**Miniature fiber media converter for control cabinets**

**Who needs it and why**
- Machine builders and plant electricians whose copper Ethernet must cross a noisy hall or a long yard by fiber.
- It hangs among other devices on a horizontal cabinet rail and is then forgotten for years.

**What it must do**
- Join one 10/100 Mbit/s copper line to one 100 Mbit/s fiber pair.
- Show power, copper speed, copper link and fiber link at a glance.
- Let the installer set negotiation, speed and duplex with the case shut.
- Keep dust out of the fiber ports until they are used.

**What it must fit**
- Rail: EN 60715, 35 × 7.5 mm, 1 mm thick. On and off without tools, letting go at a push of 10 to 50 N. Plugging in the power must not loosen it.
- Fiber: duplex SC, 12.7 mm apart, 2.5 mm ferrules. Copper: RJ45.
- Power: plus, minus and earth wires up to 2.5 mm², which unplug as a set; or a 12 V adapter with a 5.5 × 2.1 mm plug.

**Targets**
- Case: at most 38 mm along the rail, 62 mm across it and 55 mm deep, not counting ports, plugs and rail fixing.
- Units stand side by side, so nothing may project towards a neighbour.
- Mass: at most 180 g.
- Supply: 9 to 36 V on the wires, at most 3 W.
- Air: -10 to +60 °C, no maintenance.
- No air opening passes a 2.5 mm rod.
- Plugging-in pushes: 40 N on the fiber ports, 30 N on the copper port, 30 N on the power wires' connector.

**Business**
- 3,000 a year.
- Factory cost: €45 or less.
- We are a small maker of industrial electronics. Tooling for the whole product is limited to €12,000, and one person assembles it at a bench with hand tools.

The designer's answer:

## What the cabinet asks of the box

The 38 mm along the rail is the scarce dimension. The two faces towards the neighbours must be flat, so ports, power and air use the other four. I put data on the front, power on one side and the rail fixing on the rear. The two sides face up and down on a horizontal rail, which suits air holes.

The main loads are pushes on connectors. The worst is 40 N on the fiber ports.

## Two boards, one hanging

The ports, switch chip and settings need a board of 52.4 × 45.9 mm, about 2,400 mm². Power conversion needs about 1,000 mm² more.

| Layout | Sized at the limits | Result |
|---|---|---|
| One board | needs about 3,400 mm²; a 62 × 55 mm case holds 58.4 × 51.9 = 3,030 mm² | too small |
| Two boards, both upright | upper board's top face at 20.3 mm, plus 20.3 mm indicator and 2.3 mm of lapped lid = 42.9 mm | over 38 mm |
| Power board upright, main board hanging | tall parts pass each other in plan | 34 mm |

In the third layout the main board's component face is at 27.5 mm and looks down. The indicator ends 0.6 mm above the power board. The case becomes 56 × 34 mm at the front and 49 mm deep.

Power conversion must switch. The main board takes about 0.45 A at 3.3 V, so a linear regulator on 24 V would draw 0.45 × 24 = 10.8 W. A step-down converter is to keep the input to 2.6 W, and a diode in each input is to stop either supply feeding the other; neither is in the model yet.

## A case that opens towards the rear

| Case | For | Against |
|---|---|---|
| Moulded plastic | cheap pieces | two moulds with side cores, by my estimate over €20,000; no earthed shield |
| Folded steel, power openings in the cover | simple chassis | the terminal stands 5.9 mm out of the side, so a cover sliding on from the rear would hit it |
| Folded steel, front and power side on the chassis | both boards go in before the cover | more bends in one piece |

The tooling limit and the earth settle it: the third. The chassis is floor, front, a short top lip and the power side. The cover is top, rear and the other side.

The sheet is 1 mm thick. Both halves have about 11,300 mm² of it, or 89 g. At 1.5 mm they would weigh 44 g more and take the unit from 151 to 195 g, past the limit.

The cover's front edge steps down 1.3 mm and slides under the lip, leaving 0.3 mm for paint and bending scatter. Three countersunk M3 screws join the halves, a fourth ties the chassis's side to its floor, and three more hold the power board. All sit flush. Tapped collars give 2.1 mm of thread, four turns, where bare sheet gives two.

## Pushes on the ports

The main board stands on two 25 mm brass spacers. The fiber axis is 19.1 mm above their seats, so 40 N gives 764 N·mm. If one spacer took it all, its screw would be pulled with 764 / 2.75 = 278 N, or 55 MPa in an M3 thread. The seats are embossed 1.5 mm, so the 1.2 mm screw heads stay 0.3 mm inside the floor's outer face.

The terminal plug is a lever. Its end is 26 mm outside the power board's normal edge, and the pins are only 2.3 mm inside it, so a downward push would pull the pins with 11 times its force. A ledge carries the board 2.3 mm further out, which cuts this to 23.7 / 4.6 = 5 times. The wall's sill catches the ledge after 0.2 mm.

## Holding the rail

A catch that bends by itself fails. Moving a 1.5 mm aluminium wall, 3.7 mm high, by the 1.2 mm of its grip strains it by 3 × 1.5 × 1.2 / (2 × 3.7²) = 20%. So hook and catch are rigid and a separate wire spring gives the travel.

The hook reaches 2.2 mm behind one flange and the catch 1.2 mm behind the other. The spring pushes the catch home. The box moves 1.8 mm before the hook meets the rail's channel, so the catch clears with 0.6 mm to spare. The catch is on the power side: pushing in the power plug presses it onto the rail.

## Pieces and how they are made

| Piece | Material | Process at 3,000 a year | What it asks |
|---|---|---|---|
| Chassis, cover | zinc-coated DC01 steel, black powder | turret punch, press brake | one thickness, one bend radius, reliefs, masked earth points |
| Rail clip | 6063-T6, bare | extrude, saw, drill, tumble | one section, round corners |
| Clip spring | 301 stainless wire, 1.2 mm | wire forming, stress relief | bends in one plane |
| Boards | FR4, 1.6 mm | etch, drill, rout, reflow, solder leaded parts | parts on one side, bar the standoffs |
| Dust plug | TPE, 60 Shore A | injection moulding | draft, cored noses |

An extrusion die and one small mould are the only large tooling.

## What is bought

Transceiver, jack, indicator, mode switch, terminal, barrel socket, lead connectors, spacers, standoffs, nuts and screws are catalogue parts. The transceiver is the -40 to +85 °C grade: a 0 to 70 °C one is not rated for -10 °C, and between neighbours 2.6 W through the four free faces, 0.0071 m² at some 10 W/m²K, gives 36 K over the air before the vents help. Panel openings leave at least 0.35 mm a side round the ports before coating.

## Putting it together

1. Slide the main board forwards, ports through the front, and screw its spacers from below.
2. Bring in the power board from the rear, move it 7.2 mm sideways so that its connectors enter the wall, and screw it from below.
3. Plug in the lead between the boards.
4. Slide on the cover, with its nuts already clinched, and drive four screws. The mode sliders stop 0.4 mm inside its wall, so it passes them.
5. Lay on the rail clip, slide in the spring and drive three screws.
6. Fit both plugs. One person needs only a screwdriver, and a 5.5 mm spanner to hold the spacers, for all this.

## Check against the brief

| Target | Verdict |
|---|---|
| 38 × 62 × 55 mm | met: 34 × 56 × 49 mm |
| Nothing towards neighbours | met for the case and its screws; to be tested for the clip spring, which free lies only 0.1 mm inside the underside and may spread when pressed: draw its loops in and work out the spread first |
| 180 g | met: 151 g as drawn, which leaves 29 g for the chips, small parts and coating that are not drawn |
| 9 to 36 V, 3 W | not shown: 5.5 to 50 V on the wires and 2.6 W are aims until the converter is drawn and its losses worked out; to be tested |
| 12 V adapter | met: socket rated 24 V |
| Three wires to 2.5 mm², unplugging as a set | met: three-pole plug rated for 2.5 mm² |
| Traffic between copper and fiber | not shown: the switch chip's circuit must be drawn, then tested with its lamps and settings |
| -10 to +60 °C, no maintenance | not shown: 60 + 36 = 96 °C would pass the transceiver's 85 °C; work out the vents' share and the capacitors' life, add 2 mm vents or cut the losses if they fall short, then test |
| 2.5 mm rod | met: 2 mm holes, and 2.2 mm between the wall at the switch's window and the switch |
| Ports, lights, settings, dust | met by layout: SC axes 12.7 mm apart, four lamps, three sliders, a plug that caps both ferrule sleeves; dust is to be tested, since the module's latch windows stay open behind the plug's noses |
| Rail, 10 to 50 N | 20 N estimated, by hand without tools; to be tested |
| Power push keeps it on | met: it seats the catch, and its tilt loads that with only 30 × 26 / 34 = 23 N |
| 40, 30 and 30 N on the connectors | to be tested |
| €45, €12,000 tooling | not costed; sheet case, extruded clip and catalogue connectors serve it, but quotes must show it |

Weak spots still open:
- A sharp corner of the chassis may yield locally under port pushes, and the tapped collars have only 0.5 mm walls. Samples must show both; if they fail, round the corner and fit clinch nuts.
- The main board has two spacers; there is no room for a third. Work out how far it rocks.
- The countersunk screws clamp only with undercut heads.
- On the widest rails the spring reaches an estimated 1,460 MPa at its stop, 8% over our working limit. Thin the wire, since longer arms would stand out towards the neighbours, work out the push again, then look for a set.
- Pulling the power plug acts in the release direction, so the installer should hold the box. Ask the buyer whether that will do.
- Only friction, about 3 N, holds the box along the rail. An upright rail needs end brackets.
- The power board's capacitors aren't in the model yet; panel tabs must keep away from any within 2 mm of its edge.
- The circuit is not shown to drop the copper link when the fiber goes dark.

design.py (build123d, millimetres) builds the pieces and their assembly, and ends with product, the parts list, where each made piece names the folder of its shop programs. Its other words: bodies: what moves as one, the first standing still; joins: how the copies of a body hold; joints: a tree, each at 0 in the pose drawn; holds_by: the pair that keeps a setting, or hand, or load; flexible: thin and springy; stops: copies that meet at the end of a range; cables: drawn only; order: each copy with the way it comes from, and how far; show: about six seconds of the product at work; comes_out: pulls right out; bends: pressed aside as the other moves; yearly: how many are made in a year; spec: the ratings, loads, sizes and flows of such a product.

FILE: design.py
import math

from build123d import *


# Case
W, D, H = 56, 49, 34
T, BEND_R, SEAM = 1, 0.5, 0.2
FIT = 0.3  # where tongue, foot and tabs lap the other half: two coats of powder and a bend's scatter
BEND = T + BEND_R
INSIDE = W / 2 - T  # inner faces of the sides
FLAT_X = W / 2 - BEND  # where the sides' bends start
EDGE_X = 27.3  # right edge of lip, top and floor
SIDE_Z = (T + SEAM, H - T - SEAM)
CORNER_R = 1
LIP = 8.8
TONGUE_Y, STEP, JOGGLE = 1.8, T + FIT, 30  # front edge, drop and step angle of the cover's tongue
JOGGLE_FLAT = (STEP - (2 * BEND_R + T) * (1 - math.cos(math.radians(JOGGLE)))) / math.sin(math.radians(JOGGLE))
JOGGLE_RUN = (2 * BEND_R + T) * math.sin(math.radians(JOGGLE)) + JOGGLE_FLAT * math.cos(math.radians(JOGGLE))
TAB_X, TAB_W, TAB_H, RELIEF, RELIEF_DEEP = INSIDE - FIT, 7.2, 8.2, 1.2, 0.5  # screw tabs of the floor
FOOT_W, FOOT_L, FOOT_Z = 11, 9, T + FIT  # the cover's screw flange
M3, M3_CLEAR, SINK_D, SINK_HOLE, COLLAR_H = 3, 3.4, 5.4, 4, 1.1  # the collars give four turns of thread
TOP_SCREW, SIDE_SCREW = (-9.6, 5.3), (7.8, 4.7)
FOOT_SCREW = (4, 43.8)
VENT_D, VENT_FIRST, VENT_PITCH = 2, (3.6, 30.5), (3.5, 3.4)
RIGHT_ROWS = (13, 13, 9, 4, 4, 3, 3)  # vents in each row, from the top
LEFT_ROWS = (12, 7, 7, 7, 12, 12, 12)
PORT_GAP = 0.35  # 0.25 for bends and boards, and the powder coat

# Boards
PCB, PCB_HOLE, PCB_R = 1.6, 3.2, 1
SPACER_L, SPACER_AF, SPACER_THREAD = 25, 5.5, 8
BOSS_D, BOSS_H, WAFER = 7, 1.5, (6, 1.2)  # embossed seats of the spacers, and the low screw heads that lie in them
STANDOFF_L, STANDOFF_D, STANDOFF_PILOT, STANDOFF_HOLE = 4, 5.6, (4.1, 1.5), 4.3  # soldered under the power board, so that they slide in with it
MAIN_Z, POWER_Z = T + BOSS_H + SPACER_L, T + STANDOFF_L + PCB  # component faces: the main board hangs parts down, so its x runs to the left
PCB_X, PCB_FRONT, PCB_BACK = 26.2, 1.3, 47.2
SPACERS = [(3.2, 21.3), (-21.7, 42.7)]
STANDOFFS = [(18.5, 15.7), (18.5, 33.3), (-6, 43)]  # two flank the terminal; the first carries the earth to the case
POWER_OUTLINE = [(-11, 25.3), (14, 25.3), (14, 12), (PCB_X, 12), (PCB_X, PCB_BACK), (-11, PCB_BACK)]
LEDGE_W, LEDGE_X, SILL_GAP = 10, 28.5, 0.2  # the power board runs out under the header, and the wall's sill takes the lever of the wires
TAIL, TAIL_GAP = 2.7, 0.15  # solder tails: cropped length from the component face, and room in their holes

# Optical transceiver: 1 x 9 footprint, duplex SC ports to IEC 61754-4
SC_AT, SC_W, SC_L, SC_H, SC_FEET, SC_FRONT = (13.3, 23.8), 25.4, 40, 9.8, 1, -37.8
SC_PITCH, SC_PORT, SC_DEEP, SC_SLEEVE, FERRULE = 12.7, (9, 7.4), 12.5, 4.6, 2.5
SC_SLEEVE_L = 5.5
SC_AXIS = SC_FEET + SC_H / 2
SC_WINDOW, SC_WINDOW_PITCH, SC_WINDOW_Y = (3.1, 7.5), 6.3, 8
SC_PINS = [((4 - n) * 2.54, 0) for n in range(9)]
SC_POSTS = [(-10.16, -20.32), (10.16, -20.32)]
SC_DRILLS = (0.8, 1.9)

# Dust plug
FLANGE = (24.6, 2.2, 9.4)
GRIP_ROOT, GRIP_TIP, GRIP_END = 22, 11.8, -13.3
GRIP_HIGH, GRIP_WAIST, BEAD = 8.6, 3, (2.4, 4.2)
EYE_R, EYE_Y, EYE_W, EYE_END = 1.8, -4.3, 7, -9.3
NOSE, RIB_R, RIB_SQUEEZE = (8.6, 6.5, 7), 1, 0.15
CAP_D, CAP_END, CAP_BORE, CAP_LEAD = 6.4, SC_DEEP - SC_SLEEVE_L + 3, SC_SLEEVE + 0.1, 0.2  # caps that slip over the ferrule sleeves; only the ribs hold
DRAFT = 1

# RJ45 jack: cavity to IEC 60603-7
RJ_AT, RJ_W, RJ_L, RJ_H, RJ_FRONT, RJ_SHIELD = (-9.7, 4.2), 15.8, 16, 12, -6, 0.25
RJ_CAVITY, RJ_STEP, RJ_NOTCH, RJ_DEEP = (11.9, 2.8, 9.7), (6.8, 1.3), 4.3, 12.5
RJ_CONTACTS = [((n - 3.5) * 1.02, 0) for n in range(8)]
RJ_PINS = [((n - 3.5) * 1.27, 8.89 if n % 2 else 6.35) for n in range(8)]
RJ_PEGS = [(-5.715, 0), (5.715, 0)]
RJ_TABS = [(s * (RJ_W - RJ_SHIELD) / 2, 3.05) for s in (-1, 1)]
RJ_DRILLS = (0.9, 3.2, 1.5)

# Four-level indicator
LED_AT, LED_D, LED_PITCH, LED_FIRST, LED_OUT = (-23, 3.6), 3, 5.08, 2.6, 2.3
LED_HOLDER, LED_FRONT = (4.6, 11.4, 20.3), -2.4
LED_LEVELS = [LED_FIRST + n * LED_PITCH for n in range(4)]
LED_LEADS = [(x, n * 2.54) for n in range(4) for x in (-1.27, 1.27)]
LED_DRILL = 0.9

# Pluggable terminal, three poles at 5.08; the header has closed ends
TERM_AT, TERM_PITCH, TERM_W, TERM_L, TERM_H, TERM_FRONT = (23.9, 24.5), 5.08, 17.24, 12, 8.5, -10
TERM_PINS = [(n * TERM_PITCH, 0) for n in (-1, 0, 1)]
TERM_AXIS, TERM_DEEP, TERM_DRILL = 4, 8.5, 1.6
POLE, POLE_R, POLE_PLAY = (4.5, 5.5), 2, 0.15  # the plug's noses are round below, so it enters one way up only
PLUG_L, PLUG_TOP, SCREW_Z, SCREW_BORE = 18.3, 10.3, 5.9, 3.6
PLUG_PROFILE = [(0.3, -0.8), (1.3, -1.7), (4.7, -1.7), (5.5, -0.6), (16.9, -0.2), (17.4, -1), (PLUG_L, -1),  # out from the header, height
                (PLUG_L, 10), (17.3, 10), (16.4, 8.2), (11.9, 9.6), (11.9, PLUG_TOP), (0.3, PLUG_TOP)]
ENTRY, ENTRY_Y, ENTRY_FLOOR = (4.2, 6.5), 8, 2.5
LATCH_W, LATCH_PITCH, LATCH_BITE = 2.8, 6.6, 0.4

# Barrel socket for a 5.5 x 2.1 plug
DC_AT, DC_W, DC_H, DC_L, DC_BLOCK, DC_FRONT = (14.8, 40.3), 9, 11, 14.5, 3.5, -13.7
DC_AXIS, DC_MOUTH, DC_DEEP, DC_PIN = 6.5, 6.4, 9.5, 2
DC_TAILS, DC_TAB, DC_SLOT = [(0, 0, 0), (0, -6, 0), (4.7, -3, 90)], (2.5, 0.4, 3.5), (3, 1)

# Right-angle mode switch with three sliders, behind a window in the left side
SWITCH_AT, SWITCH_BODY, SWITCH_FRONT, SWITCH_DRILL = (23.2, 34.5), (9.2, 10.8, 7.5), -1.6, 0.8
SWITCH_POLES = [-2.54, 0, 2.54]
SWITCH_PINS = [(x, y) for x in SWITCH_POLES for y in (0, 7.62)]
SLIDER, SLIDER_IN, SLIDER_Z, SLIDER_TRAVEL = (1.4, 3.3, 2), 1.5, 1.5, 2.5

# Two-pole lead between the boards, 2 mm pitch
LEAD_MAIN, LEAD_POWER = (14.5, 43.5), (-0.3, 37.8)
LEAD_PINS, LEAD_DRILL = [(-1, 0), (1, 0)], 0.8
LEAD_SOCKET, LEAD_POCKET, LEAD_FLOOR, LEAD_TOP = (5.9, 4.5, 6), (4.9, 3.4), 1.5, 8
LEAD_BARB, LEAD_BARB_Z, LEAD_PLAY = (1.2, 0.4, 1.2), 4, 0.05
LEAD_LOOP = ((-9, 31, 17.5), (-15.5, 36, 14.5))  # slack to plug in each end

# Extruded clip for a 35 x 7.5 top-hat rail to EN 60715, about the seated rail's middle
RAIL, RAIL_WEB = 35, 27
CLIP_AT, CLIP_L, CLIP_T, CLIP_R = (6, 16.5), 27, 1.5, 0.3
CATCH, CATCH_GAP, CATCH_LAND, LEAD_IN = 1.2, 1.2, 0.4, 30  # rigid, and on the side of the power plugs: pushing them in seats it
CATCH_TOP = CATCH_GAP + CATCH_LAND + CATCH / math.tan(math.radians(LEAD_IN))
CLIP_TRAVEL = 1.8  # until the hook's tip meets the rail's web
HOOK_TIP, HOOK_ROOT, HOOK_GAP, HOOK_BEVEL = -RAIL_WEB / 2 - CLIP_TRAVEL, -21.6, 1.7, 0.6
SEAT_X, SEAT_LIP = -32.5, 2  # the wall that the spring's ends slide on
CLIP_PROFILE = [(SEAT_X - CLIP_T, -CLIP_T), (RAIL / 2 + CLIP_T, -CLIP_T), (RAIL / 2 + CLIP_T, CATCH_TOP), (RAIL / 2, CATCH_TOP),  # heights from the face that the rail lies on
                (RAIL / 2 - CATCH, CATCH_GAP + CATCH_LAND), (RAIL / 2 - CATCH, CATCH_GAP), (RAIL / 2, CATCH_GAP), (RAIL / 2, 0),
                (HOOK_ROOT, 0), (HOOK_ROOT, HOOK_GAP), (HOOK_TIP - HOOK_BEVEL, HOOK_GAP), (HOOK_TIP, HOOK_GAP + HOOK_BEVEL),
                (HOOK_TIP, HOOK_GAP + CLIP_T), (HOOK_ROOT - CLIP_T, HOOK_GAP + CLIP_T), (HOOK_ROOT - CLIP_T, 0),
                (SEAT_X, 0), (SEAT_X, HOOK_GAP), (SEAT_X + SEAT_LIP, HOOK_GAP), (SEAT_X + SEAT_LIP, HOOK_GAP + CLIP_T), (SEAT_X - CLIP_T, HOOK_GAP + CLIP_T)]
CLIP_SCREWS = [(7, 0), (-27, -7), (-27, 7)]  # one head stays inside the rail's channel; two stand inside the spring and press its arms to the seat
CLINCH_HOLE, CLINCH_SHANK, CLINCH_BODY = 4.2, 0.9, (6.3, 1.5)

# Its spring, an open ring round the hook, drawn free
WIRE, PRELOAD, LOOP_R, LOOP_Y, END_Y, SLOPE = 1.2, 0.75, 3.6, 15.8, 2, 16
APEX_X, END_X = -RAIL / 2 + PRELOAD - WIRE / 2, SEAT_X + WIRE / 2
LOOP_X = END_X + (LOOP_Y - END_Y) * math.tan(math.radians(SLOPE))  # the sloping arms leave the loops room for the whole stroke

UP = (Align.CENTER, Align.CENTER, Align.MIN)
DOWN = (Align.CENTER, Align.CENTER, Align.MAX)
BACK = (Align.CENTER, Align.MIN, Align.MIN)


def around(middle, size, gap=0):
    return middle - size / 2 - gap, middle + size / 2 + gap


def vents(rows):
    return [(VENT_FIRST[0] + k * VENT_PITCH[0], VENT_FIRST[1] - row * VENT_PITCH[1]) for row, count in enumerate(rows) for k in range(count)]


TAB_Y, FOOT_X = around(SIDE_SCREW[0], TAB_W), around(FOOT_SCREW[0], FOOT_W)
FRONT_WINDOWS = [(*around(-SC_AT[0], SC_W, PORT_GAP), *around(MAIN_Z - (SC_FEET + SC_H) / 2, SC_FEET + SC_H, PORT_GAP)),
                 (*around(-RJ_AT[0], RJ_W, PORT_GAP), *around(MAIN_Z - RJ_H / 2, RJ_H, PORT_GAP))]
SIDE_WINDOWS = [(*around(TERM_AT[1], TERM_W, PORT_GAP), *around(POWER_Z + TERM_H / 2, TERM_H, PORT_GAP)),
                (*around(DC_AT[1], DC_W, PORT_GAP), *around(POWER_Z + DC_H / 2, DC_H, PORT_GAP))]
SILL = POWER_Z - PCB - SILL_GAP
LEDGE_WINDOW = (*around(TERM_AT[1], LEDGE_W, PORT_GAP), SILL, SILL + 6)  # opens into the terminal's window
SWITCH_WINDOW = (*around(SWITCH_AT[1], SWITCH_BODY[0]), *around(MAIN_Z - SWITCH_BODY[2] / 2, SWITCH_BODY[2]))
LED_HOLES, LED_HOLE = [(-LED_AT[0], MAIN_Z - z) for z in LED_LEVELS], LED_D + 2 * PORT_GAP


def span(u0, u1, v0, v1, mode=Mode.ADD):
    """A rectangle between limits, in the open sketch."""
    with Locations(((u0 + u1) / 2, (v0 + v1) / 2)):
        Rectangle(abs(u1 - u0), abs(v1 - v0), mode=mode)


def folded(*points):
    """The section of bent sheet about a middle line."""
    with BuildSketch() as section:
        with BuildLine():
            FilletPolyline(*points, radius=BEND_R + T / 2)
        trace(line_width=T)
    return section.sketch


def countersink(*places):
    """Each place lies on the sheet's outer face, with z pointing out."""
    with Locations(*places):
        Cylinder(SINK_HOLE / 2, T, align=DOWN, mode=Mode.SUBTRACT)
        Cone(SINK_HOLE / 2, SINK_D / 2, (SINK_D - SINK_HOLE) / 2, align=DOWN, mode=Mode.SUBTRACT)


def tapped_collar(*places):
    with Locations(*places):
        Cylinder((M3 + T) / 2, T + COLLAR_H, align=DOWN)
        Cylinder(M3 / 2, T + COLLAR_H, align=DOWN, mode=Mode.SUBTRACT)


def on_side(way, x):
    return Location((way * x, *SIDE_SCREW), (0, way * 90, 0))


def under(x, y, z=0):
    return Location((x, y, z), (180, 0, 0))


def make_chassis():
    with BuildPart() as chassis:
        with BuildSketch(Plane.YZ.offset(-W / 2)):  # lip, front and floor
            add(folded((LIP, H - T / 2), (T / 2, H - T / 2), (T / 2, T / 2), (D, T / 2)))
        extrude(amount=W / 2 + FLAT_X)
        with BuildSketch(Plane.YZ.offset(FLAT_X)):
            span(BEND, LIP, H - T, H)
            span(BEND, D, 0, T)
        extrude(amount=EDGE_X - FLAT_X)
        with BuildSketch(Plane.XY.offset(BEND)):  # corner to the right side
            add(folded((0, T / 2), (W / 2 - T / 2, T / 2), (W / 2 - T / 2, 2 * BEND)))
        extrude(amount=H - 2 * BEND)
        with BuildSketch(Plane.YZ.offset(INSIDE)) as side:
            span(BEND, D, *SIDE_Z)
            fillet(side.vertices().group_by(Axis.X)[-1], CORNER_R)
            with Locations(*vents(RIGHT_ROWS)):
                Circle(VENT_D / 2, mode=Mode.SUBTRACT)
            for window in (*SIDE_WINDOWS, LEDGE_WINDOW):
                span(*window, mode=Mode.SUBTRACT)
        extrude(amount=T)
        with BuildSketch(Plane.YZ.offset(INSIDE)):
            with Locations(*vents(RIGHT_ROWS)):
                Circle(VENT_D / 2)
        extrude(amount=T, mode=Mode.SUBTRACT)
        with BuildSketch(Plane.XZ):
            for window in FRONT_WINDOWS:
                span(*window)
            with Locations(*LED_HOLES):
                Circle(LED_HOLE / 2)
        extrude(amount=-T, mode=Mode.SUBTRACT)
        for way in (-1, 1):  # screw tabs between their reliefs
            with BuildSketch():
                span(way * (TAB_X - BEND - RELIEF_DEEP), way * W / 2, TAB_Y[0] - RELIEF, TAB_Y[1] + RELIEF)
            extrude(amount=T, mode=Mode.SUBTRACT)
            with BuildSketch(Plane.XZ.offset(-TAB_Y[1])):
                add(folded((0, T / 2), (way * (TAB_X - T / 2), T / 2), (way * (TAB_X - T / 2), TAB_H)))
            extrude(amount=TAB_W)
            tapped_collar(on_side(way, TAB_X))
        countersink(Pos(*TOP_SCREW, H), on_side(1, W / 2), *[under(*at) for at in (FOOT_SCREW, *STANDOFFS)])
        for z, mode in ((T, Mode.ADD), (0, Mode.SUBTRACT)):
            with Locations(*[(*at, z) for at in SPACERS]):
                Cone(BOSS_D / 2 + BOSS_H, BOSS_D / 2, BOSS_H, align=UP, mode=mode)
        with Locations(*SPACERS):
            Cylinder(M3_CLEAR / 2, T + BOSS_H, align=UP, mode=Mode.SUBTRACT)
    return chassis.part


def make_cover():
    ramp = STEP / math.tan(math.radians(JOGGLE))
    low, high = around(LIP + JOGGLE_RUN / 2, ramp)
    with BuildPart() as cover:
        with BuildSketch(Plane.YZ):  # tongue, top and rear
            add(folded((TONGUE_Y, H - T / 2 - STEP), (low, H - T / 2 - STEP), (high, H - T / 2), (D - T / 2, H - T / 2), (D - T / 2, SIDE_Z[0])))
        extrude(amount=FLAT_X, both=True)
        with BuildSketch(Plane.XY.offset(H - T)):
            span(-W / 2, EDGE_X, LIP + JOGGLE_RUN, D - BEND)
        extrude(amount=T)
        with BuildSketch(Plane.XY.offset(SIDE_Z[0])):  # corner to the left side
            add(folded((0, D - T / 2), (T / 2 - W / 2, D - T / 2), (T / 2 - W / 2, D - 2 * BEND)))
        extrude(amount=H - BEND - SIDE_Z[0])
        with BuildSketch(Plane.YZ.offset(-W / 2)) as side:
            span(T + SEAM, D - BEND, SIDE_Z[0], H - BEND)
            fillet(side.vertices().group_by(Axis.X)[0], CORNER_R)
            span(*SWITCH_WINDOW, mode=Mode.SUBTRACT)
            with Locations(*vents(LEFT_ROWS)):
                Circle(VENT_D / 2, mode=Mode.SUBTRACT)
        extrude(amount=T)
        with BuildSketch(Plane.XZ.offset(-D)):  # screw flange between its reliefs
            span(FOOT_X[0] - RELIEF, FOOT_X[1] + RELIEF, 0, FOOT_Z + BEND + RELIEF_DEEP)
        extrude(amount=T, mode=Mode.SUBTRACT)
        with BuildSketch(Plane.YZ.offset(FOOT_X[0])):
            add(folded((D - T / 2, H / 2), (D - T / 2, FOOT_Z + T / 2), (D - FOOT_L, FOOT_Z + T / 2)))
        extrude(amount=FOOT_W)
        countersink(on_side(-1, W / 2))
        tapped_collar(Pos(*TOP_SCREW, H - STEP), under(*FOOT_SCREW, FOOT_Z))
        with Locations(ON_REAR), Locations(*CLIP_SCREWS):
            Cylinder(CLINCH_HOLE / 2, T, align=DOWN, mode=Mode.SUBTRACT)
    return cover.part


def make_rail_clip():
    with BuildPart() as clip:
        with BuildSketch(Plane.XZ) as section:
            Polygon(*CLIP_PROFILE, align=None)
            fillet(section.vertices(), CLIP_R)
        extrude(amount=CLIP_L / 2, both=True)
        with Locations(*CLIP_SCREWS):
            Hole(M3_CLEAR / 2)
    return clip.part


def make_clip_spring():
    half = [(END_X, END_Y), (LOOP_X, LOOP_Y), (APEX_X, LOOP_Y)]
    with BuildPart() as spring:
        with BuildLine():
            path = FilletPolyline(*half, *[(x, -y) for x, y in half[::-1]], radius=LOOP_R)
        with BuildSketch(Plane(path @ 0, z_dir=path % 0)):
            Circle(WIRE / 2)
        sweep(path=path)
    return spring.part


def make_dust_plug():
    wide, thick, high = FLANGE
    bead_y = GRIP_END + BEAD[0]
    with BuildPart() as plug:
        with BuildSketch():  # grip in plan
            Polygon((-GRIP_TIP / 2, GRIP_END), (GRIP_TIP / 2, GRIP_END), (GRIP_ROOT / 2, -thick), (GRIP_ROOT / 2, 0), (-GRIP_ROOT / 2, 0), (-GRIP_ROOT / 2, -thick), align=None)
        extrude(amount=high / 2, taper=DRAFT)
        with BuildSketch(Plane.YZ) as scoop:
            with BuildLine():
                hollow = TangentArc((bead_y + 1, GRIP_WAIST / 2), (-thick, GRIP_HIGH / 2), tangent=(1, 0))
                Polyline(hollow @ 1, (0, GRIP_HIGH / 2), (0, 0), (GRIP_END, 0), (GRIP_END, BEAD[1] / 2), (bead_y, BEAD[1] / 2), hollow @ 0)
            make_face()
            fillet(scoop.vertices().filter_by_position(Axis.Y, BEAD[1] / 2, BEAD[1] / 2), 0.7)
        extrude(amount=wide, both=True, mode=Mode.INTERSECT)
        with BuildSketch() as eye:
            Polygon((-EYE_W / 2, EYE_END), (EYE_W / 2, EYE_END), (EYE_R, EYE_Y + EYE_R), (-EYE_R, EYE_Y + EYE_R), align=None)
            fillet(eye.vertices().group_by(Axis.Y)[-1], EYE_R)
        extrude(amount=high / 2, taper=-DRAFT, mode=Mode.SUBTRACT)
        with BuildSketch():
            span(*around(0, wide), -thick, 0)
        extrude(amount=high / 2, taper=DRAFT)
        with BuildSketch():  # noses, with ribs that the ports squeeze
            with GridLocations(SC_PITCH, 0, 2, 1):
                span(*around(0, NOSE[0]), -1, NOSE[1])
                with Locations(*[(s * (SC_PORT[0] / 2 + RIB_SQUEEZE - RIB_R), NOSE[1] / 2) for s in (-1, 1)]):
                    Circle(RIB_R)
        extrude(amount=NOSE[2] / 2, taper=DRAFT)
        mirror(about=Plane.XY)
        with Locations(Plane.XZ.offset(-CAP_END)), GridLocations(SC_PITCH, 0, 2, 1):
            Cylinder(CAP_D / 2, CAP_END, align=UP)
            Cone(CAP_BORE / 2, CAP_BORE / 2 - (CAP_END + thick) * math.tan(math.radians(DRAFT)), CAP_END + thick, align=UP, mode=Mode.SUBTRACT)
            Cone(CAP_BORE / 2 + CAP_LEAD, CAP_BORE / 2 - CAP_LEAD, 2 * CAP_LEAD, align=UP, mode=Mode.SUBTRACT)
    return plug.part


def drill(at, leads, d, angle=0):
    with Locations(Location(at, angle)), Locations(*leads):
        Circle(d / 2, mode=Mode.SUBTRACT)


def make_main_board():
    with BuildPart() as board:
        with BuildSketch() as outline:
            span(-PCB_X, PCB_X, PCB_FRONT, PCB_BACK)
            fillet(outline.vertices(), PCB_R)
            drill((0, 0), [(-x, y) for x, y in SPACERS], PCB_HOLE)
            for leads, d in zip((SC_PINS, SC_POSTS), SC_DRILLS):
                drill(SC_AT, leads, d)
            for leads, d in zip((RJ_PINS, RJ_PEGS, RJ_TABS), RJ_DRILLS):
                drill(RJ_AT, leads, d)
            drill(LED_AT, LED_LEADS, LED_DRILL)
            drill(LEAD_MAIN, LEAD_PINS, LEAD_DRILL)
            drill(SWITCH_AT, SWITCH_PINS, SWITCH_DRILL, 90)
        extrude(amount=PCB)
    return board.part

def make_power_board():
    with BuildPart() as board:
        with BuildSketch() as outline:
            Polygon(*POWER_OUTLINE, align=None)
            span(TERM_AT[0], LEDGE_X, *around(TERM_AT[1], LEDGE_W))
            fillet(outline.vertices(), PCB_R)
            drill((0, 0), STANDOFFS, STANDOFF_HOLE)
            drill(TERM_AT, TERM_PINS, TERM_DRILL, 90)
            drill(LEAD_POWER, LEAD_PINS, LEAD_DRILL)
            with Locations(Location(DC_AT, 90)), Locations(*[Location((x, y), angle) for x, y, angle in DC_TAILS]):
                SlotOverall(*DC_SLOT, mode=Mode.SUBTRACT)
        extrude(amount=PCB)
    return board.part


# Bought parts. Those on a board stand on z = 0 with their mouths toward -y.


def make_transceiver():
    mouth = Plane.XZ.offset(-SC_FRONT).shift_origin((0, SC_FRONT, SC_AXIS))
    with BuildPart() as body:
        with Locations((0, SC_FRONT, SC_FEET)):
            Box(SC_W, SC_L, SC_H, align=BACK)
        with Locations((0, SC_FRONT + 27.5, 0)), GridLocations(SC_W - 1.5, 21, 2, 2):  # feet
            Box(1.5, 2, SC_FEET, align=UP)
        with BuildSketch(mouth):
            with GridLocations(SC_PITCH, 0, 2, 1):
                Rectangle(*SC_PORT)
        extrude(amount=-SC_DEEP, mode=Mode.SUBTRACT)
        with BuildSketch(mouth.offset(-SC_DEEP)):  # ferrule sleeves and latch arms
            with GridLocations(SC_PITCH, 0, 2, 1):
                Circle(SC_SLEEVE / 2)
                Circle(FERRULE / 2, mode=Mode.SUBTRACT)
                with GridLocations(SC_PORT[0] - 1.6, 0, 2, 1):
                    Rectangle(0.8, 4)
        extrude(amount=SC_SLEEVE_L)
        with BuildSketch(Plane.XY.offset(SC_FEET)):  # latch windows
            with Locations((0, SC_FRONT + SC_WINDOW_Y)), GridLocations(SC_PITCH, 0, 2, 1), GridLocations(SC_WINDOW_PITCH, 0, 2, 1):
                Rectangle(*SC_WINDOW)
            with Locations((0, SC_FRONT)):
                Rectangle(1.6, 3)
        extrude(amount=(SC_H - SC_PORT[1]) / 2, mode=Mode.SUBTRACT)
        with Locations((0, SC_FRONT, SC_AXIS + SC_PORT[1] / 2)), GridLocations(SC_PITCH, 0, 2, 1):  # key slots
            Box(2.1, 6.5, SC_H, align=BACK, mode=Mode.SUBTRACT)
    return body.part


def make_tail(hole, above=0):
    with BuildPart() as tail:
        with Locations((0, 0, above)):
            Cylinder(hole / 2 - TAIL_GAP, above + TAIL, align=DOWN)
    return tail.part


def rj45_opening(grow):
    wide, z0, z1 = RJ_CAVITY
    with BuildSketch() as opening:
        span(*around(0, wide, grow), z0 - grow, z1 + grow)
        span(*around(0, RJ_STEP[0], grow), RJ_STEP[1] - grow, z0)
        span(*around(0, RJ_NOTCH, grow), 0, z0)
    return opening.sketch


def make_rj45_jack():
    with BuildPart() as housing:
        with Locations((0, RJ_FRONT + RJ_SHIELD, 0)):
            Box(RJ_W - 2 * RJ_SHIELD, RJ_L - 2 * RJ_SHIELD, RJ_H - RJ_SHIELD, align=BACK)
        with BuildSketch(Plane.XZ.offset(-RJ_FRONT)):
            add(rj45_opening(0))
        extrude(amount=-RJ_DEEP, mode=Mode.SUBTRACT)
        with Locations(*RJ_CONTACTS):
            add(make_rj45_contact(), mode=Mode.SUBTRACT)
        with Locations(*RJ_PEGS):
            Cylinder(RJ_DRILLS[1] / 2 - 0.1, TAIL, align=DOWN)
    return housing.part


def make_rj45_shield():
    with BuildPart() as shield:
        with Locations((0, RJ_FRONT, 0)):
            Box(RJ_W, RJ_L, RJ_H, align=BACK)
        fillet(shield.edges().filter_by(Axis.Z), 0.4)
        with Locations((0, RJ_FRONT + RJ_SHIELD, 0)):
            Box(RJ_W - 2 * RJ_SHIELD, RJ_L - 2 * RJ_SHIELD, RJ_H - RJ_SHIELD, align=BACK, mode=Mode.SUBTRACT)
        with BuildSketch(Plane.XZ.offset(-RJ_FRONT)):
            add(rj45_opening(RJ_SHIELD))
        extrude(amount=-RJ_SHIELD, mode=Mode.SUBTRACT)
        with Locations((0, RJ_TABS[0][1] + 1.5, 0)):  # behind its tabs it stands clear of the line's tracks
            Box(RJ_W, RJ_L, 2.5, align=BACK, mode=Mode.SUBTRACT)
        with Locations(*RJ_TABS):
            Box(RJ_SHIELD, 1.2, TAIL, align=DOWN)
    return shield.part


def make_rj45_contact():
    with BuildPart() as contact:
        with BuildSketch(Plane.YZ.shift_origin((0, RJ_FRONT + 2.6, RJ_CAVITY[2]))):
            Polygon((0, 1), (0, -0.5), (8, -3.2), (8, -2.8), (0.5, -0.3), (0.5, 0.5), (2, 0.5), (2, 1), align=None)
        extrude(amount=0.23, both=True)
    return contact.part


def make_led_holder():
    with BuildPart() as holder:
        with Locations((0, LED_FRONT, 0)):
            Box(*LED_HOLDER, align=BACK)
    return holder.part


def make_led():
    with BuildPart() as lens:
        Cylinder(LED_D / 2, LED_OUT, align=UP)
        fillet(lens.edges().sort_by(Axis.Z)[-1], 1.4)
    return lens.part


def make_terminal_pin():
    with BuildPart() as pin:
        with BuildSketch(Plane.YZ):
            span(-0.5, 0.5, -TAIL, TERM_AXIS)
            span(TERM_FRONT + 1.5, 0.5, *around(TERM_AXIS, 1))
        extrude(amount=0.5, both=True)
    return pin.part


def pole_section(grow):
    wide, high = POLE
    with BuildSketch() as section:
        span(*around(0, wide, grow), *around(TERM_AXIS, high, grow))
        fillet(section.vertices().group_by(Axis.Y)[0], POLE_R + grow)
    return section.sketch


def make_terminal_header():
    with BuildPart() as header:
        with BuildSketch(Plane.YZ.shift_origin((0, TERM_FRONT, 0))):  # with the ridge that the latches drop behind
            Polygon((0, 0), (TERM_L, 0), (TERM_L, TERM_H), (5.5, TERM_H), (5.5, TERM_H - 0.5), (2.2, TERM_H - 0.5), (1.6, TERM_H), (0.9, TERM_H), (0, TERM_H - 0.5), align=None)
        extrude(amount=TERM_W / 2, both=True)
        with BuildSketch(Plane.XZ.offset(-TERM_FRONT)):  # one cavity with a scalloped floor
            with Locations(*TERM_PINS):
                add(pole_section(POLE_PLAY))
            span(-TERM_PITCH, TERM_PITCH, TERM_AXIS - POLE[1] / 2 + POLE_R, TERM_AXIS + POLE[1] / 2 + POLE_PLAY)
        extrude(amount=-TERM_DEEP, mode=Mode.SUBTRACT)
        with Locations(*TERM_PINS):
            add(make_terminal_pin(), mode=Mode.SUBTRACT)
    return header.part


def make_terminal_plug():
    """y = 0 is the header's mouth."""
    wide = 3 * TERM_PITCH
    with BuildPart() as plug:
        with BuildSketch(Plane.YZ):
            Polygon(*[(-out, z) for out, z in PLUG_PROFILE[::-1]], align=None)
        extrude(amount=wide / 2, both=True)
        with BuildSketch(Plane.XZ.offset(0.3)):  # noses
            with Locations(*TERM_PINS):
                add(pole_section(0))
                span(*around(0, 1), *around(TERM_AXIS, 1), mode=Mode.SUBTRACT)
        extrude(amount=-0.3 - TERM_DEEP)
        with Locations(*[(x, -ENTRY_Y, ENTRY_FLOOR) for x, _ in TERM_PINS]):  # wire entries
            Box(*ENTRY, PLUG_TOP, align=UP, mode=Mode.SUBTRACT)
        with BuildSketch(Plane.XZ.offset(PLUG_L)):
            with Locations(*[(x, SCREW_Z) for x, _ in TERM_PINS]):
                Circle(SCREW_BORE / 2)
        extrude(amount=ENTRY_Y - PLUG_L, mode=Mode.SUBTRACT)
        with Locations((0, -PLUG_L, 3.2)):  # seam of the back cover
            Box(wide, 0.3, 0.2, mode=Mode.SUBTRACT)
        add(make_plug_latches(), mode=Mode.SUBTRACT)
    return plug.part


def make_plug_latches():
    hook = TERM_H - LATCH_BITE
    with BuildPart() as latches:
        with BuildSketch(Plane.YZ.shift_origin((0, -0.3, PLUG_TOP))):  # bar and root, one moulding with the plug
            Polygon((0, 0), (0, 0.8), (-3.7, 0.8), (-3.7, 0), (-2.4, 0), (-3, -0.6), (-0.7, -0.6), (-1.3, 0), align=None)
        extrude(amount=1.5 * TERM_PITCH - 0.4, both=True)
        for s in (-1, 1):
            with BuildSketch(Plane.YZ.offset(s * LATCH_PITCH / 2)):
                Polygon((-0.3, 9.7), (1.9, 9.3), (2.5, hook), (3.2, hook), (4.6, 9), (3.2, 9.9), (-0.3, PLUG_TOP + 0.5), align=None)
            extrude(amount=LATCH_W / 2, both=True)
    return latches.part


def make_wire_clamp():
    """Cage and screw of one pole, about the screw's axis at the middle of the wire entry."""
    with BuildPart() as clamp:
        with BuildSketch(Plane.XY.offset(ENTRY_FLOOR - SCREW_Z)):
            Rectangle(*ENTRY)
            Rectangle(ENTRY[0] - 1.2, ENTRY[1] - 2.4, mode=Mode.SUBTRACT)
        extrude(amount=5.3)
        with Locations(Location((0, -ENTRY[1] / 2, 0), (90, 0, 0))):
            Cylinder(SCREW_BORE / 2 - 0.1, 2.5, align=UP)
            with Locations((0, 0, 2.5)):
                Box(0.6, SCREW_BORE, 1.6, mode=Mode.SUBTRACT)
    return clamp.part


def make_dc_socket_metal():
    wide, thick, long = DC_TAB
    with BuildPart() as metal:
        with Locations(Location((0, DC_FRONT + DC_DEEP, DC_AXIS), (90, 0, 0))):
            Cylinder(DC_PIN / 2, DC_DEEP - 1, align=UP)
        fillet(metal.edges().group_by(Axis.Y)[0], 0.3 * DC_PIN)
        with Locations(*[Location((x, y), angle) for x, y, angle in DC_TAILS]):
            Box(wide, thick, long, align=DOWN)
        with Locations(DC_TAILS[2][:2]):
            Box(thick, wide, long, align=UP)
    return metal.part


def make_dc_socket():
    with BuildPart() as body:
        with Locations((0, DC_FRONT, 0)):
            Box(DC_W, DC_BLOCK, DC_H, align=BACK)
        with BuildSketch(Plane.XZ.offset(-DC_FRONT)):
            span(*around(0, DC_W), 0, DC_AXIS)
            with Locations((0, DC_AXIS)):
                Circle(4)
        extrude(amount=-DC_L)
        with Locations(Location((0, DC_FRONT, DC_AXIS), (90, 0, 0))):
            Cylinder(DC_MOUTH / 2, DC_DEEP, align=DOWN, mode=Mode.SUBTRACT)
    return body.part


def make_mode_switch():
    with BuildPart() as body:
        with Locations((0, SWITCH_FRONT, 0)):
            Box(*SWITCH_BODY, align=BACK)
        with Locations(*[(x, SWITCH_FRONT, SLIDER_Z) for x in SWITCH_POLES]):
            Box(SLIDER[0] + 0.1, SLIDER_IN, SLIDER[2] + SLIDER_TRAVEL, align=BACK, mode=Mode.SUBTRACT)
    return body.part


def make_mode_slider():
    with BuildPart() as slider:
        with Locations((0, SWITCH_FRONT + SLIDER_IN - SLIDER[1], SLIDER_Z)):
            Box(*SLIDER, align=BACK)
    return slider.part


def make_lead_socket():
    with BuildPart() as socket:
        Box(*LEAD_SOCKET, align=UP)
        with Locations((0, 0, LEAD_FLOOR)):
            Box(*LEAD_POCKET, LEAD_TOP, align=UP, mode=Mode.SUBTRACT)
        with Locations((0, LEAD_POCKET[1] / 2, LEAD_BARB_Z)):
            Box(LEAD_BARB[0] + 0.2, 2, LEAD_BARB[2], mode=Mode.SUBTRACT)
    return socket.part


def make_lead_plug():
    wide, out, high = LEAD_BARB
    with BuildPart() as plug:
        with Locations((0, 0, LEAD_FLOOR)):
            Box(*[size - 2 * LEAD_PLAY for size in LEAD_POCKET], LEAD_TOP - LEAD_FLOOR, align=UP)
        with BuildSketch(Plane.YZ.shift_origin((0, LEAD_POCKET[1] / 2 - LEAD_PLAY, LEAD_BARB_Z))):  # barb, ramped both ways
            Polygon((0, -high / 2), (out, 0.1), (out, high / 2 - 0.2), (0, high / 2), align=None)
        extrude(amount=wide / 2, both=True)
        with Locations((0, 0, LEAD_TOP)):
            Box(*LEAD_SOCKET[:2], 1, align=DOWN)
    return plug.part


def make_spacer():
    with BuildPart() as spacer:
        with BuildSketch():
            RegularPolygon(SPACER_AF / 2, 6, major_radius=False, rotation=30)
        extrude(amount=SPACER_L)
        with Locations((0, 0, 0), (0, 0, SPACER_L - SPACER_THREAD)):
            Cylinder(M3 / 2, SPACER_THREAD, align=UP, mode=Mode.SUBTRACT)
    return spacer.part


def make_clinch_nut():  # its knurl, which bites into the sheet, is left off
    with BuildPart() as nut:
        Cylinder(CLINCH_BODY[0] / 2, CLINCH_BODY[1], align=UP)
        Cylinder(CLINCH_HOLE / 2, CLINCH_SHANK, align=DOWN)
        Hole(M3 / 2)
    return nut.part


def make_standoff():
    pilot, deep = STANDOFF_PILOT
    with BuildPart() as standoff:
        Cylinder(STANDOFF_D / 2, STANDOFF_L, align=UP)
        Cylinder(pilot / 2, STANDOFF_L + deep, align=UP)
        Hole(M3 / 2)
    return standoff.part


def make_screw(length, head):
    """M3 with a cross recess; the head is "sunk" (undercut), "wafer" or "pan"."""
    d, top = {"sunk": (SINK_D, 0), "wafer": WAFER, "pan": (5.6, 2.4)}[head]
    with BuildPart() as screw:
        if head == "sunk":
            Cone(d / 2 - 0.9, d / 2, 0.9, align=DOWN)
        else:
            Cylinder(d / 2, top, align=UP)
            fillet(screw.edges().sort_by(Axis.Z)[-1], top / 2)
        Cylinder(M3 / 2, length, align=DOWN)
        for angle in (0, 90):
            with BuildSketch(Plane.XZ.rotated((0, 0, angle))):
                Polygon((-1.5, top), (-0.4, top - 1.6), (0.4, top - 1.6), (1.5, top), align=None)
            extrude(amount=0.35, both=True, mode=Mode.SUBTRACT)
    return screw.part


ON_MAIN = Location((0, 0, MAIN_Z), (0, 180, 0))
ON_POWER = Pos(0, 0, POWER_Z)
ON_REAR = Location((CLIP_AT[0], D, CLIP_AT[1]), (-90, 0, 0))
ON_CLIP = ON_REAR * Pos(0, 0, CLIP_T)

if __name__ == "__main__":
    sc, rj45, leds = (ON_MAIN * Pos(at) for at in (SC_AT, RJ_AT, LED_AT))
    terminal, dc = (ON_POWER * Location(at, 90) for at in (TERM_AT, DC_AT))
    plug, switch = terminal * Pos(0, TERM_FRONT), ON_MAIN * Location(SWITCH_AT, 90)
    lead_ends = [ON_MAIN * Pos(LEAD_MAIN), ON_POWER * Pos(LEAD_POWER)]
    case_screw, spacer_screw, clip_screw = make_screw(4, "sunk"), make_screw(6, "wafer"), make_screw(4, "pan")
    assembly = Compound(children=[
        Location() * make_chassis(),  # Chassis-1
        Location() * make_cover(),  # Cover-1
        *[at * case_screw for at in (Pos(*TOP_SCREW, H), on_side(1, W / 2), on_side(-1, W / 2), *[under(*at) for at in (FOOT_SCREW, *STANDOFFS)])],  # Case screw
        *[Pos(*at, T) * make_standoff() for at in STANDOFFS],  # Standoff
        *[Pos(*at, T + BOSS_H) * make_spacer() for at in SPACERS],  # Spacer
        *[end * spacer_screw for at in SPACERS for end in (under(*at, BOSS_H), Pos(*at, MAIN_Z + PCB))],  # Spacer screw
        ON_MAIN * Pos(0, 0, -PCB) * make_main_board(),  # Main board-1
        sc * make_transceiver(),  # Transceiver-1
        *[sc * Pos(at) * make_tail(SC_DRILLS[0], SC_FEET) for at in SC_PINS],  # Transceiver pin
        *[sc * Pos(at) * make_tail(SC_DRILLS[1], SC_FEET) for at in SC_POSTS],  # Transceiver post
        sc * Pos(0, SC_FRONT, SC_AXIS) * make_dust_plug(),  # Dust plug-1
        rj45 * make_rj45_jack(),  # RJ45 jack-1
        rj45 * make_rj45_shield(),  # RJ45 shield-1
        *[rj45 * Pos(at) * make_rj45_contact() for at in RJ_CONTACTS],  # RJ45 contact
        *[rj45 * Pos(at) * make_tail(RJ_DRILLS[0]) for at in RJ_PINS],  # RJ45 tail
        leds * make_led_holder(),  # Indicator holder-1
        *[leds * Pos(at) * make_tail(LED_DRILL) for at in LED_LEADS],  # Indicator lead
        *[leds * Location((0, LED_FRONT, z), (90, 0, 0)) * make_led() for z in LED_LEVELS],  # LED
        switch * make_mode_switch(),  # Mode switch-1
        *[switch * Pos(x, 0) * make_mode_slider() for x in SWITCH_POLES],  # Mode slider
        *[switch * Pos(at) * make_tail(SWITCH_DRILL) for at in SWITCH_PINS],  # Mode switch pin
        ON_POWER * Pos(0, 0, -PCB) * make_power_board(),  # Power board-1
        terminal * make_terminal_header(),  # Terminal header-1
        *[terminal * Pos(at) * make_terminal_pin() for at in TERM_PINS],  # Terminal pin
        plug * make_terminal_plug(),  # Terminal plug-1
        plug * make_plug_latches(),  # Plug latches-1
        *[plug * Pos(x, -ENTRY_Y, SCREW_Z) * make_wire_clamp() for x, _ in TERM_PINS],  # Wire clamp
        dc * make_dc_socket(),  # DC socket-1
        dc * make_dc_socket_metal(),  # DC socket contacts-1
        *[at * make_lead_socket() for at in lead_ends],  # Lead socket
        *[end * Pos(at) * make_tail(LEAD_DRILL) for end in lead_ends for at in LEAD_PINS],  # Lead socket pin
        *[at * make_lead_plug() for at in lead_ends],  # Lead plug
        *[ON_REAR * under(*at, -T) * make_clinch_nut() for at in CLIP_SCREWS],  # Clinch nut
        ON_CLIP * make_rail_clip(),  # Rail clip-1
        ON_CLIP * Pos(0, 0, WIRE / 2) * make_clip_spring(),  # Clip spring-1
        *[ON_CLIP * Pos(at) * clip_screw for at in CLIP_SCREWS],  # Clip screw
    ])


def bought(name, material, finish, grams, **more):
    return {"bought": name, "material": material, "finish": finish, "grams": grams, **more}


def thread(male, z0, z1):
    return {"male": male, "d": M3, "pitch": 0.5, "from": [0, 0, z0], "to": [0, 0, z1]}


def copies(name, last, first=1):
    return [f"{name}-{n}" for n in range(first, last + 1)]


def put(names, way, travel):
    return {"put": names, "from": way, "travel": travel}


def lead(x, colour):
    first, second = LEAD_LOOP
    return {"d": 1.2, "finish": colour, "through": [["case", at, way] for at, way in (
        ([LEAD_POWER[0] + x, LEAD_POWER[1], POWER_Z + LEAD_TOP], Z), ([first[0], first[1] - x, first[2]], LEFT),
        ([second[0] - x, *second[1:]], Y), ([-LEAD_MAIN[0] - x, LEAD_MAIN[1], MAIN_Z - LEAD_TOP], Z))]}


TRANSCEIVER = "optical transceiver 1x9, duplex SC, 1310 nm, 155 Mbit/s, 3.3 V 0.5 W, -40 to 85 C"
JACK = "RJ45 jack 8P8C, shielded, low profile, for boards"
INDICATOR = "four-level LED indicator, 3 mm green, 2.1 V 20 mA, right angle"
HEADER = "pluggable terminal header, 3 poles, 5.08 mm, polarised, right angle, 300 V 12 A"
PLUG = "pluggable screw terminal plug, 3 poles, 5.08 mm, polarised, 2.5 mm2, 300 V 12 A"
BARREL = "DC barrel socket 5.5 x 2.1, for boards, 24 V 2.5 A"  # higher supplies go to the terminal
SOCKET = "wire-to-board header, 2 poles, 2 mm, upright, 100 V 2 A"
SWITCH = "DIP switch, 3 sliders with detents, right angle, 24 V 25 mA"
X, Y, Z = [1, 0, 0], [0, 1, 0], [0, 0, 1]
LEFT, FRONT, BELOW = [-1, 0, 0], [0, -1, 0], [0, 0, -1]
PLUG_PARTS = ["Terminal plug-1", "Plug latches-1", *copies("Wire clamp", 3)]
SLIDERS = dict(zip(("negotiation", "speed", "duplex"), copies("Mode slider", 3)))
MAIN_UNITS = [  # the parts of each unit, then those that are soldered
    (["Transceiver-1"], copies("Transceiver pin", 9) + copies("Transceiver post", 2)),
    (["RJ45 jack-1", *copies("RJ45 contact", 8)], ["RJ45 shield-1", *copies("RJ45 tail", 8)]),
    (["Indicator holder-1", *copies("LED", 4)], copies("Indicator lead", 8)),
    (["Mode switch-1", *SLIDERS.values()], copies("Mode switch pin", 6)),
    (["Lead socket-1"], copies("Lead socket pin", 2)),
]
POWER_UNITS = [
    (["Terminal header-1"], copies("Terminal pin", 3)),
    (["DC socket-1"], ["DC socket contacts-1"]),
    (["Lead socket-2"], copies("Lead socket pin", 4, first=3)),
]

product = {
    "name": "Miniature industrial fiber media converter",
    "yearly": 3000,
    "pieces": {
        "Chassis": {"folder": "chassis", "material": "steel DC01", "finish": "#262626 paint"},  # both halves are electro-galvanised, DC01+ZE
        "Cover": {"folder": "cover", "material": "steel DC01", "finish": "#262626 paint"},
        "Rail clip": {"folder": "rail_clip", "material": "aluminium 6063-T6", "finish": "aluminium"},
        "Clip spring": {"folder": "clip_spring", "material": "stainless spring steel 301", "finish": "stainless steel", "flexible": True},
        "Main board": {"folder": "main_board", "material": "FR4", "finish": "green plastic"},
        "Power board": {"folder": "power_board", "material": "FR4", "finish": "green plastic"},
        "Dust plug": {"folder": "dust_plug", "material": "TPE", "finish": "#222222 plastic"},  # 60 Shore A
        "Case screw": bought("countersunk screw M3x4, undercut head, cross recess, locking patch", "steel", "blackened steel", 0.25, threads=[thread(True, -T, -4)]),
        "Spacer screw": bought("wafer head screw M3x6, cross recess, locking patch", "steel", "blackened steel", 0.5, threads=[thread(True, 0, -6)]),
        "Clip screw": {"bought": "ISO7045 M3x4"},  # with a locking patch
        "Clinch nut": {"bought": "CLINCH M3"},
        "Standoff": bought("solder-in standoff M3 x 4 for boards, tapped through, tinned steel", "steel", "nickel", 0.6, threads=[thread(False, 0, STANDOFF_L + STANDOFF_PILOT[1])]),

        "Spacer": bought("hexagon standoff M3 x 25, female-female, 5.5 across flats, brass", "brass", "brass", 4.82,
                         threads=[thread(False, 0, SPACER_THREAD), thread(False, SPACER_L, SPACER_L - SPACER_THREAD)]),
        "Transceiver": bought(TRANSCEIVER, "pbt", "#222222 plastic", 11),
        "Transceiver pin": bought(TRANSCEIVER, "brass", "gold", 0.007),
        "Transceiver post": bought(TRANSCEIVER, "brass", "nickel", 0.045),
        "RJ45 jack": bought(JACK, "pbt", "black plastic", 2),
        "RJ45 shield": bought(JACK, "brass", "nickel", 1.5),
        "RJ45 contact": bought(JACK, "phosphor bronze", "gold", 0.018),
        "RJ45 tail": bought(JACK, "phosphor bronze", "nickel", 0.007),  # one wire with its contact
        "Indicator holder": bought(INDICATOR, "pa6", "black plastic", 1),
        "Indicator lead": bought(INDICATOR, "copper", "nickel", 0.007),
        "LED": bought(INDICATOR, "epoxy", "#8fd080 plastic", 0.05),
        "Mode switch": bought(SWITCH, "pbt", "red plastic", 0.9),
        "Mode slider": bought(SWITCH, "pa6", "white plastic", 0.01),
        "Mode switch pin": bought(SWITCH, "brass", "nickel", 0.005),
        "Terminal header": bought(HEADER, "pa6", "#6fc08c plastic", 1),
        "Terminal pin": bought(HEADER, "brass", "nickel", 0.13),
        "Terminal plug": bought(PLUG, "pa6", "#6fc08c plastic", 2.5),
        "Plug latches": bought(PLUG, "pa6", "#6fc08c plastic", 0.09, flexible=True),
        "Wire clamp": bought(PLUG, "brass", "nickel", 0.9),
        "DC socket": bought(BARREL, "pbt", "black plastic", 1.23),
        "DC socket contacts": bought(BARREL, "brass", "nickel", 0.42),
        "Lead socket": bought(SOCKET, "pa6", "white plastic", 0.1),
        "Lead socket pin": bought(SOCKET, "brass", "nickel", 0.005),
        "Lead plug": bought("wire-to-board crimp plug, 2 poles, 2 mm, 100 V 2 A", "pa6", "white plastic", 0.15),
    },
    "bodies": {"case": ["Chassis-1"], "dust plug": ["Dust plug-1"], "power plug": PLUG_PARTS, **{name + " slider": [copy] for name, copy in SLIDERS.items()}},
    "joins": [
        *[[name, "Power board-1", "solder"] for name in copies("Standoff", 3)],
        *[[name, "Cover-1", "press"] for name in copies("Clinch nut", 3)],  # clinched
        *[[name, board, "solder"] for board, units in (("Main board-1", MAIN_UNITS), ("Power board-1", POWER_UNITS)) for _, tails in units for name in tails],
        *[[f"Lead plug-{n}", f"Lead socket-{n}", "snap"] for n in (1, 2)],
    ],
    "joints": [
        {"name": "uncap", "type": "slide", "on": "case", "moves": "dust plug", "at": [-SC_AT[0], SC_AT[1] + SC_FRONT, MAIN_Z - SC_AXIS], "axis": FRONT, "range": [0, 12],
         "comes_out": True, "holds_by": ["Dust plug-1", "Transceiver-1"]},
        {"name": "unplug", "type": "slide", "on": "case", "moves": "power plug", "at": [TERM_AT[0] - TERM_FRONT, TERM_AT[1], POWER_Z + TERM_AXIS], "axis": X, "range": [0, 12],
         "comes_out": True, "holds_by": ["Plug latches-1", "Terminal header-1"]},
        *[{"name": name, "type": "slide", "on": "case", "moves": name + " slider", "at": [SWITCH_FRONT - SWITCH_AT[0], SWITCH_AT[1] + x, MAIN_Z - SLIDER_Z], "axis": BELOW,
           "range": [0, SLIDER_TRAVEL], "holds_by": [copy, "Mode switch-1"]} for (name, copy), x in zip(SLIDERS.items(), SWITCH_POLES)],
    ],
    "stops": [{"joint": name, "at": end, "between": [copy, "Mode switch-1"]} for name, copy in SLIDERS.items() for end in (0, SLIDER_TRAVEL)],
    "bends": [["Plug latches-1", "Terminal header-1"]],
    "cables": [lead(x, colour) for (x, _), colour in zip(LEAD_PINS, ("red plastic", "black plastic"))],
    "order": [
        {"put": ["Chassis-1"]},
        {"group": "main", "steps": [
            {"put": ["Main board-1"]},
            *[put(parts + tails, BELOW, 25) for parts, tails in MAIN_UNITS],
            put(copies("Spacer", 2), BELOW, 25),
            put(["Spacer screw-2", "Spacer screw-4"], Z, 10)]},
        put(["@main"], Y, 66),
        put(["Spacer screw-1", "Spacer screw-3"], BELOW, 10),
        {"group": "power", "steps": [{"put": ["Power board-1"]}, put(copies("Standoff", 3), BELOW, 8), *[put(parts + tails, Z, 15) for parts, tails in POWER_UNITS]]},
        {"put": ["@power"], "path": [[-7.2, 0, 0], [0, 40, 0]]},
        put(copies("Case screw", 7, first=5), BELOW, 8),
        # both plugs are crimped to the lead beforehand
        {"put": ["Lead plug-2"], "path": [[0, 0, 5], [0, 20, 0]]},
        {"put": ["Lead plug-1"], "path": [[0, 0, -5], [0, 15, 0]]},
        {"group": "cover", "steps": [{"put": ["Cover-1"]}, put(copies("Clinch nut", 3), FRONT, 5)]},
        put(["@cover"], Y, 55),
        put(["Case screw-1"], Z, 8), put(["Case screw-2"], X, 12), put(["Case screw-3"], LEFT, 8), put(["Case screw-4"], BELOW, 8),
        put(["Rail clip-1"], Y, 10),
        {"put": ["Clip spring-1"], "path": [[3.2, 0, 0], [0, 8, 0]]},
        put(copies("Clip screw", 3), Y, 10),
        put(["Dust plug-1"], FRONT, 18),
        put(PLUG_PARTS, X, 14),
    ],
    "show": [{"move": {"unplug": 12}, "seconds": 1}, {"move": {"unplug": 0}, "seconds": 1.2}, {"light": True, "seconds": 1},
             {"move": {"uncap": 12}, "seconds": 1.5}, {"light": True, "seconds": 1.3}],
    "spec": {"volts": 24, "watts": 2.6, "grams": 151,  # 5.5 to 50 V, and 2.6 W at most
             "loads": [{"on": "Transceiver-1", "newtons": 40, "way": Y}, {"on": "RJ45 jack-1", "newtons": 30, "way": Y}, {"on": "Terminal header-1", "newtons": 30, "way": LEFT}]},
}
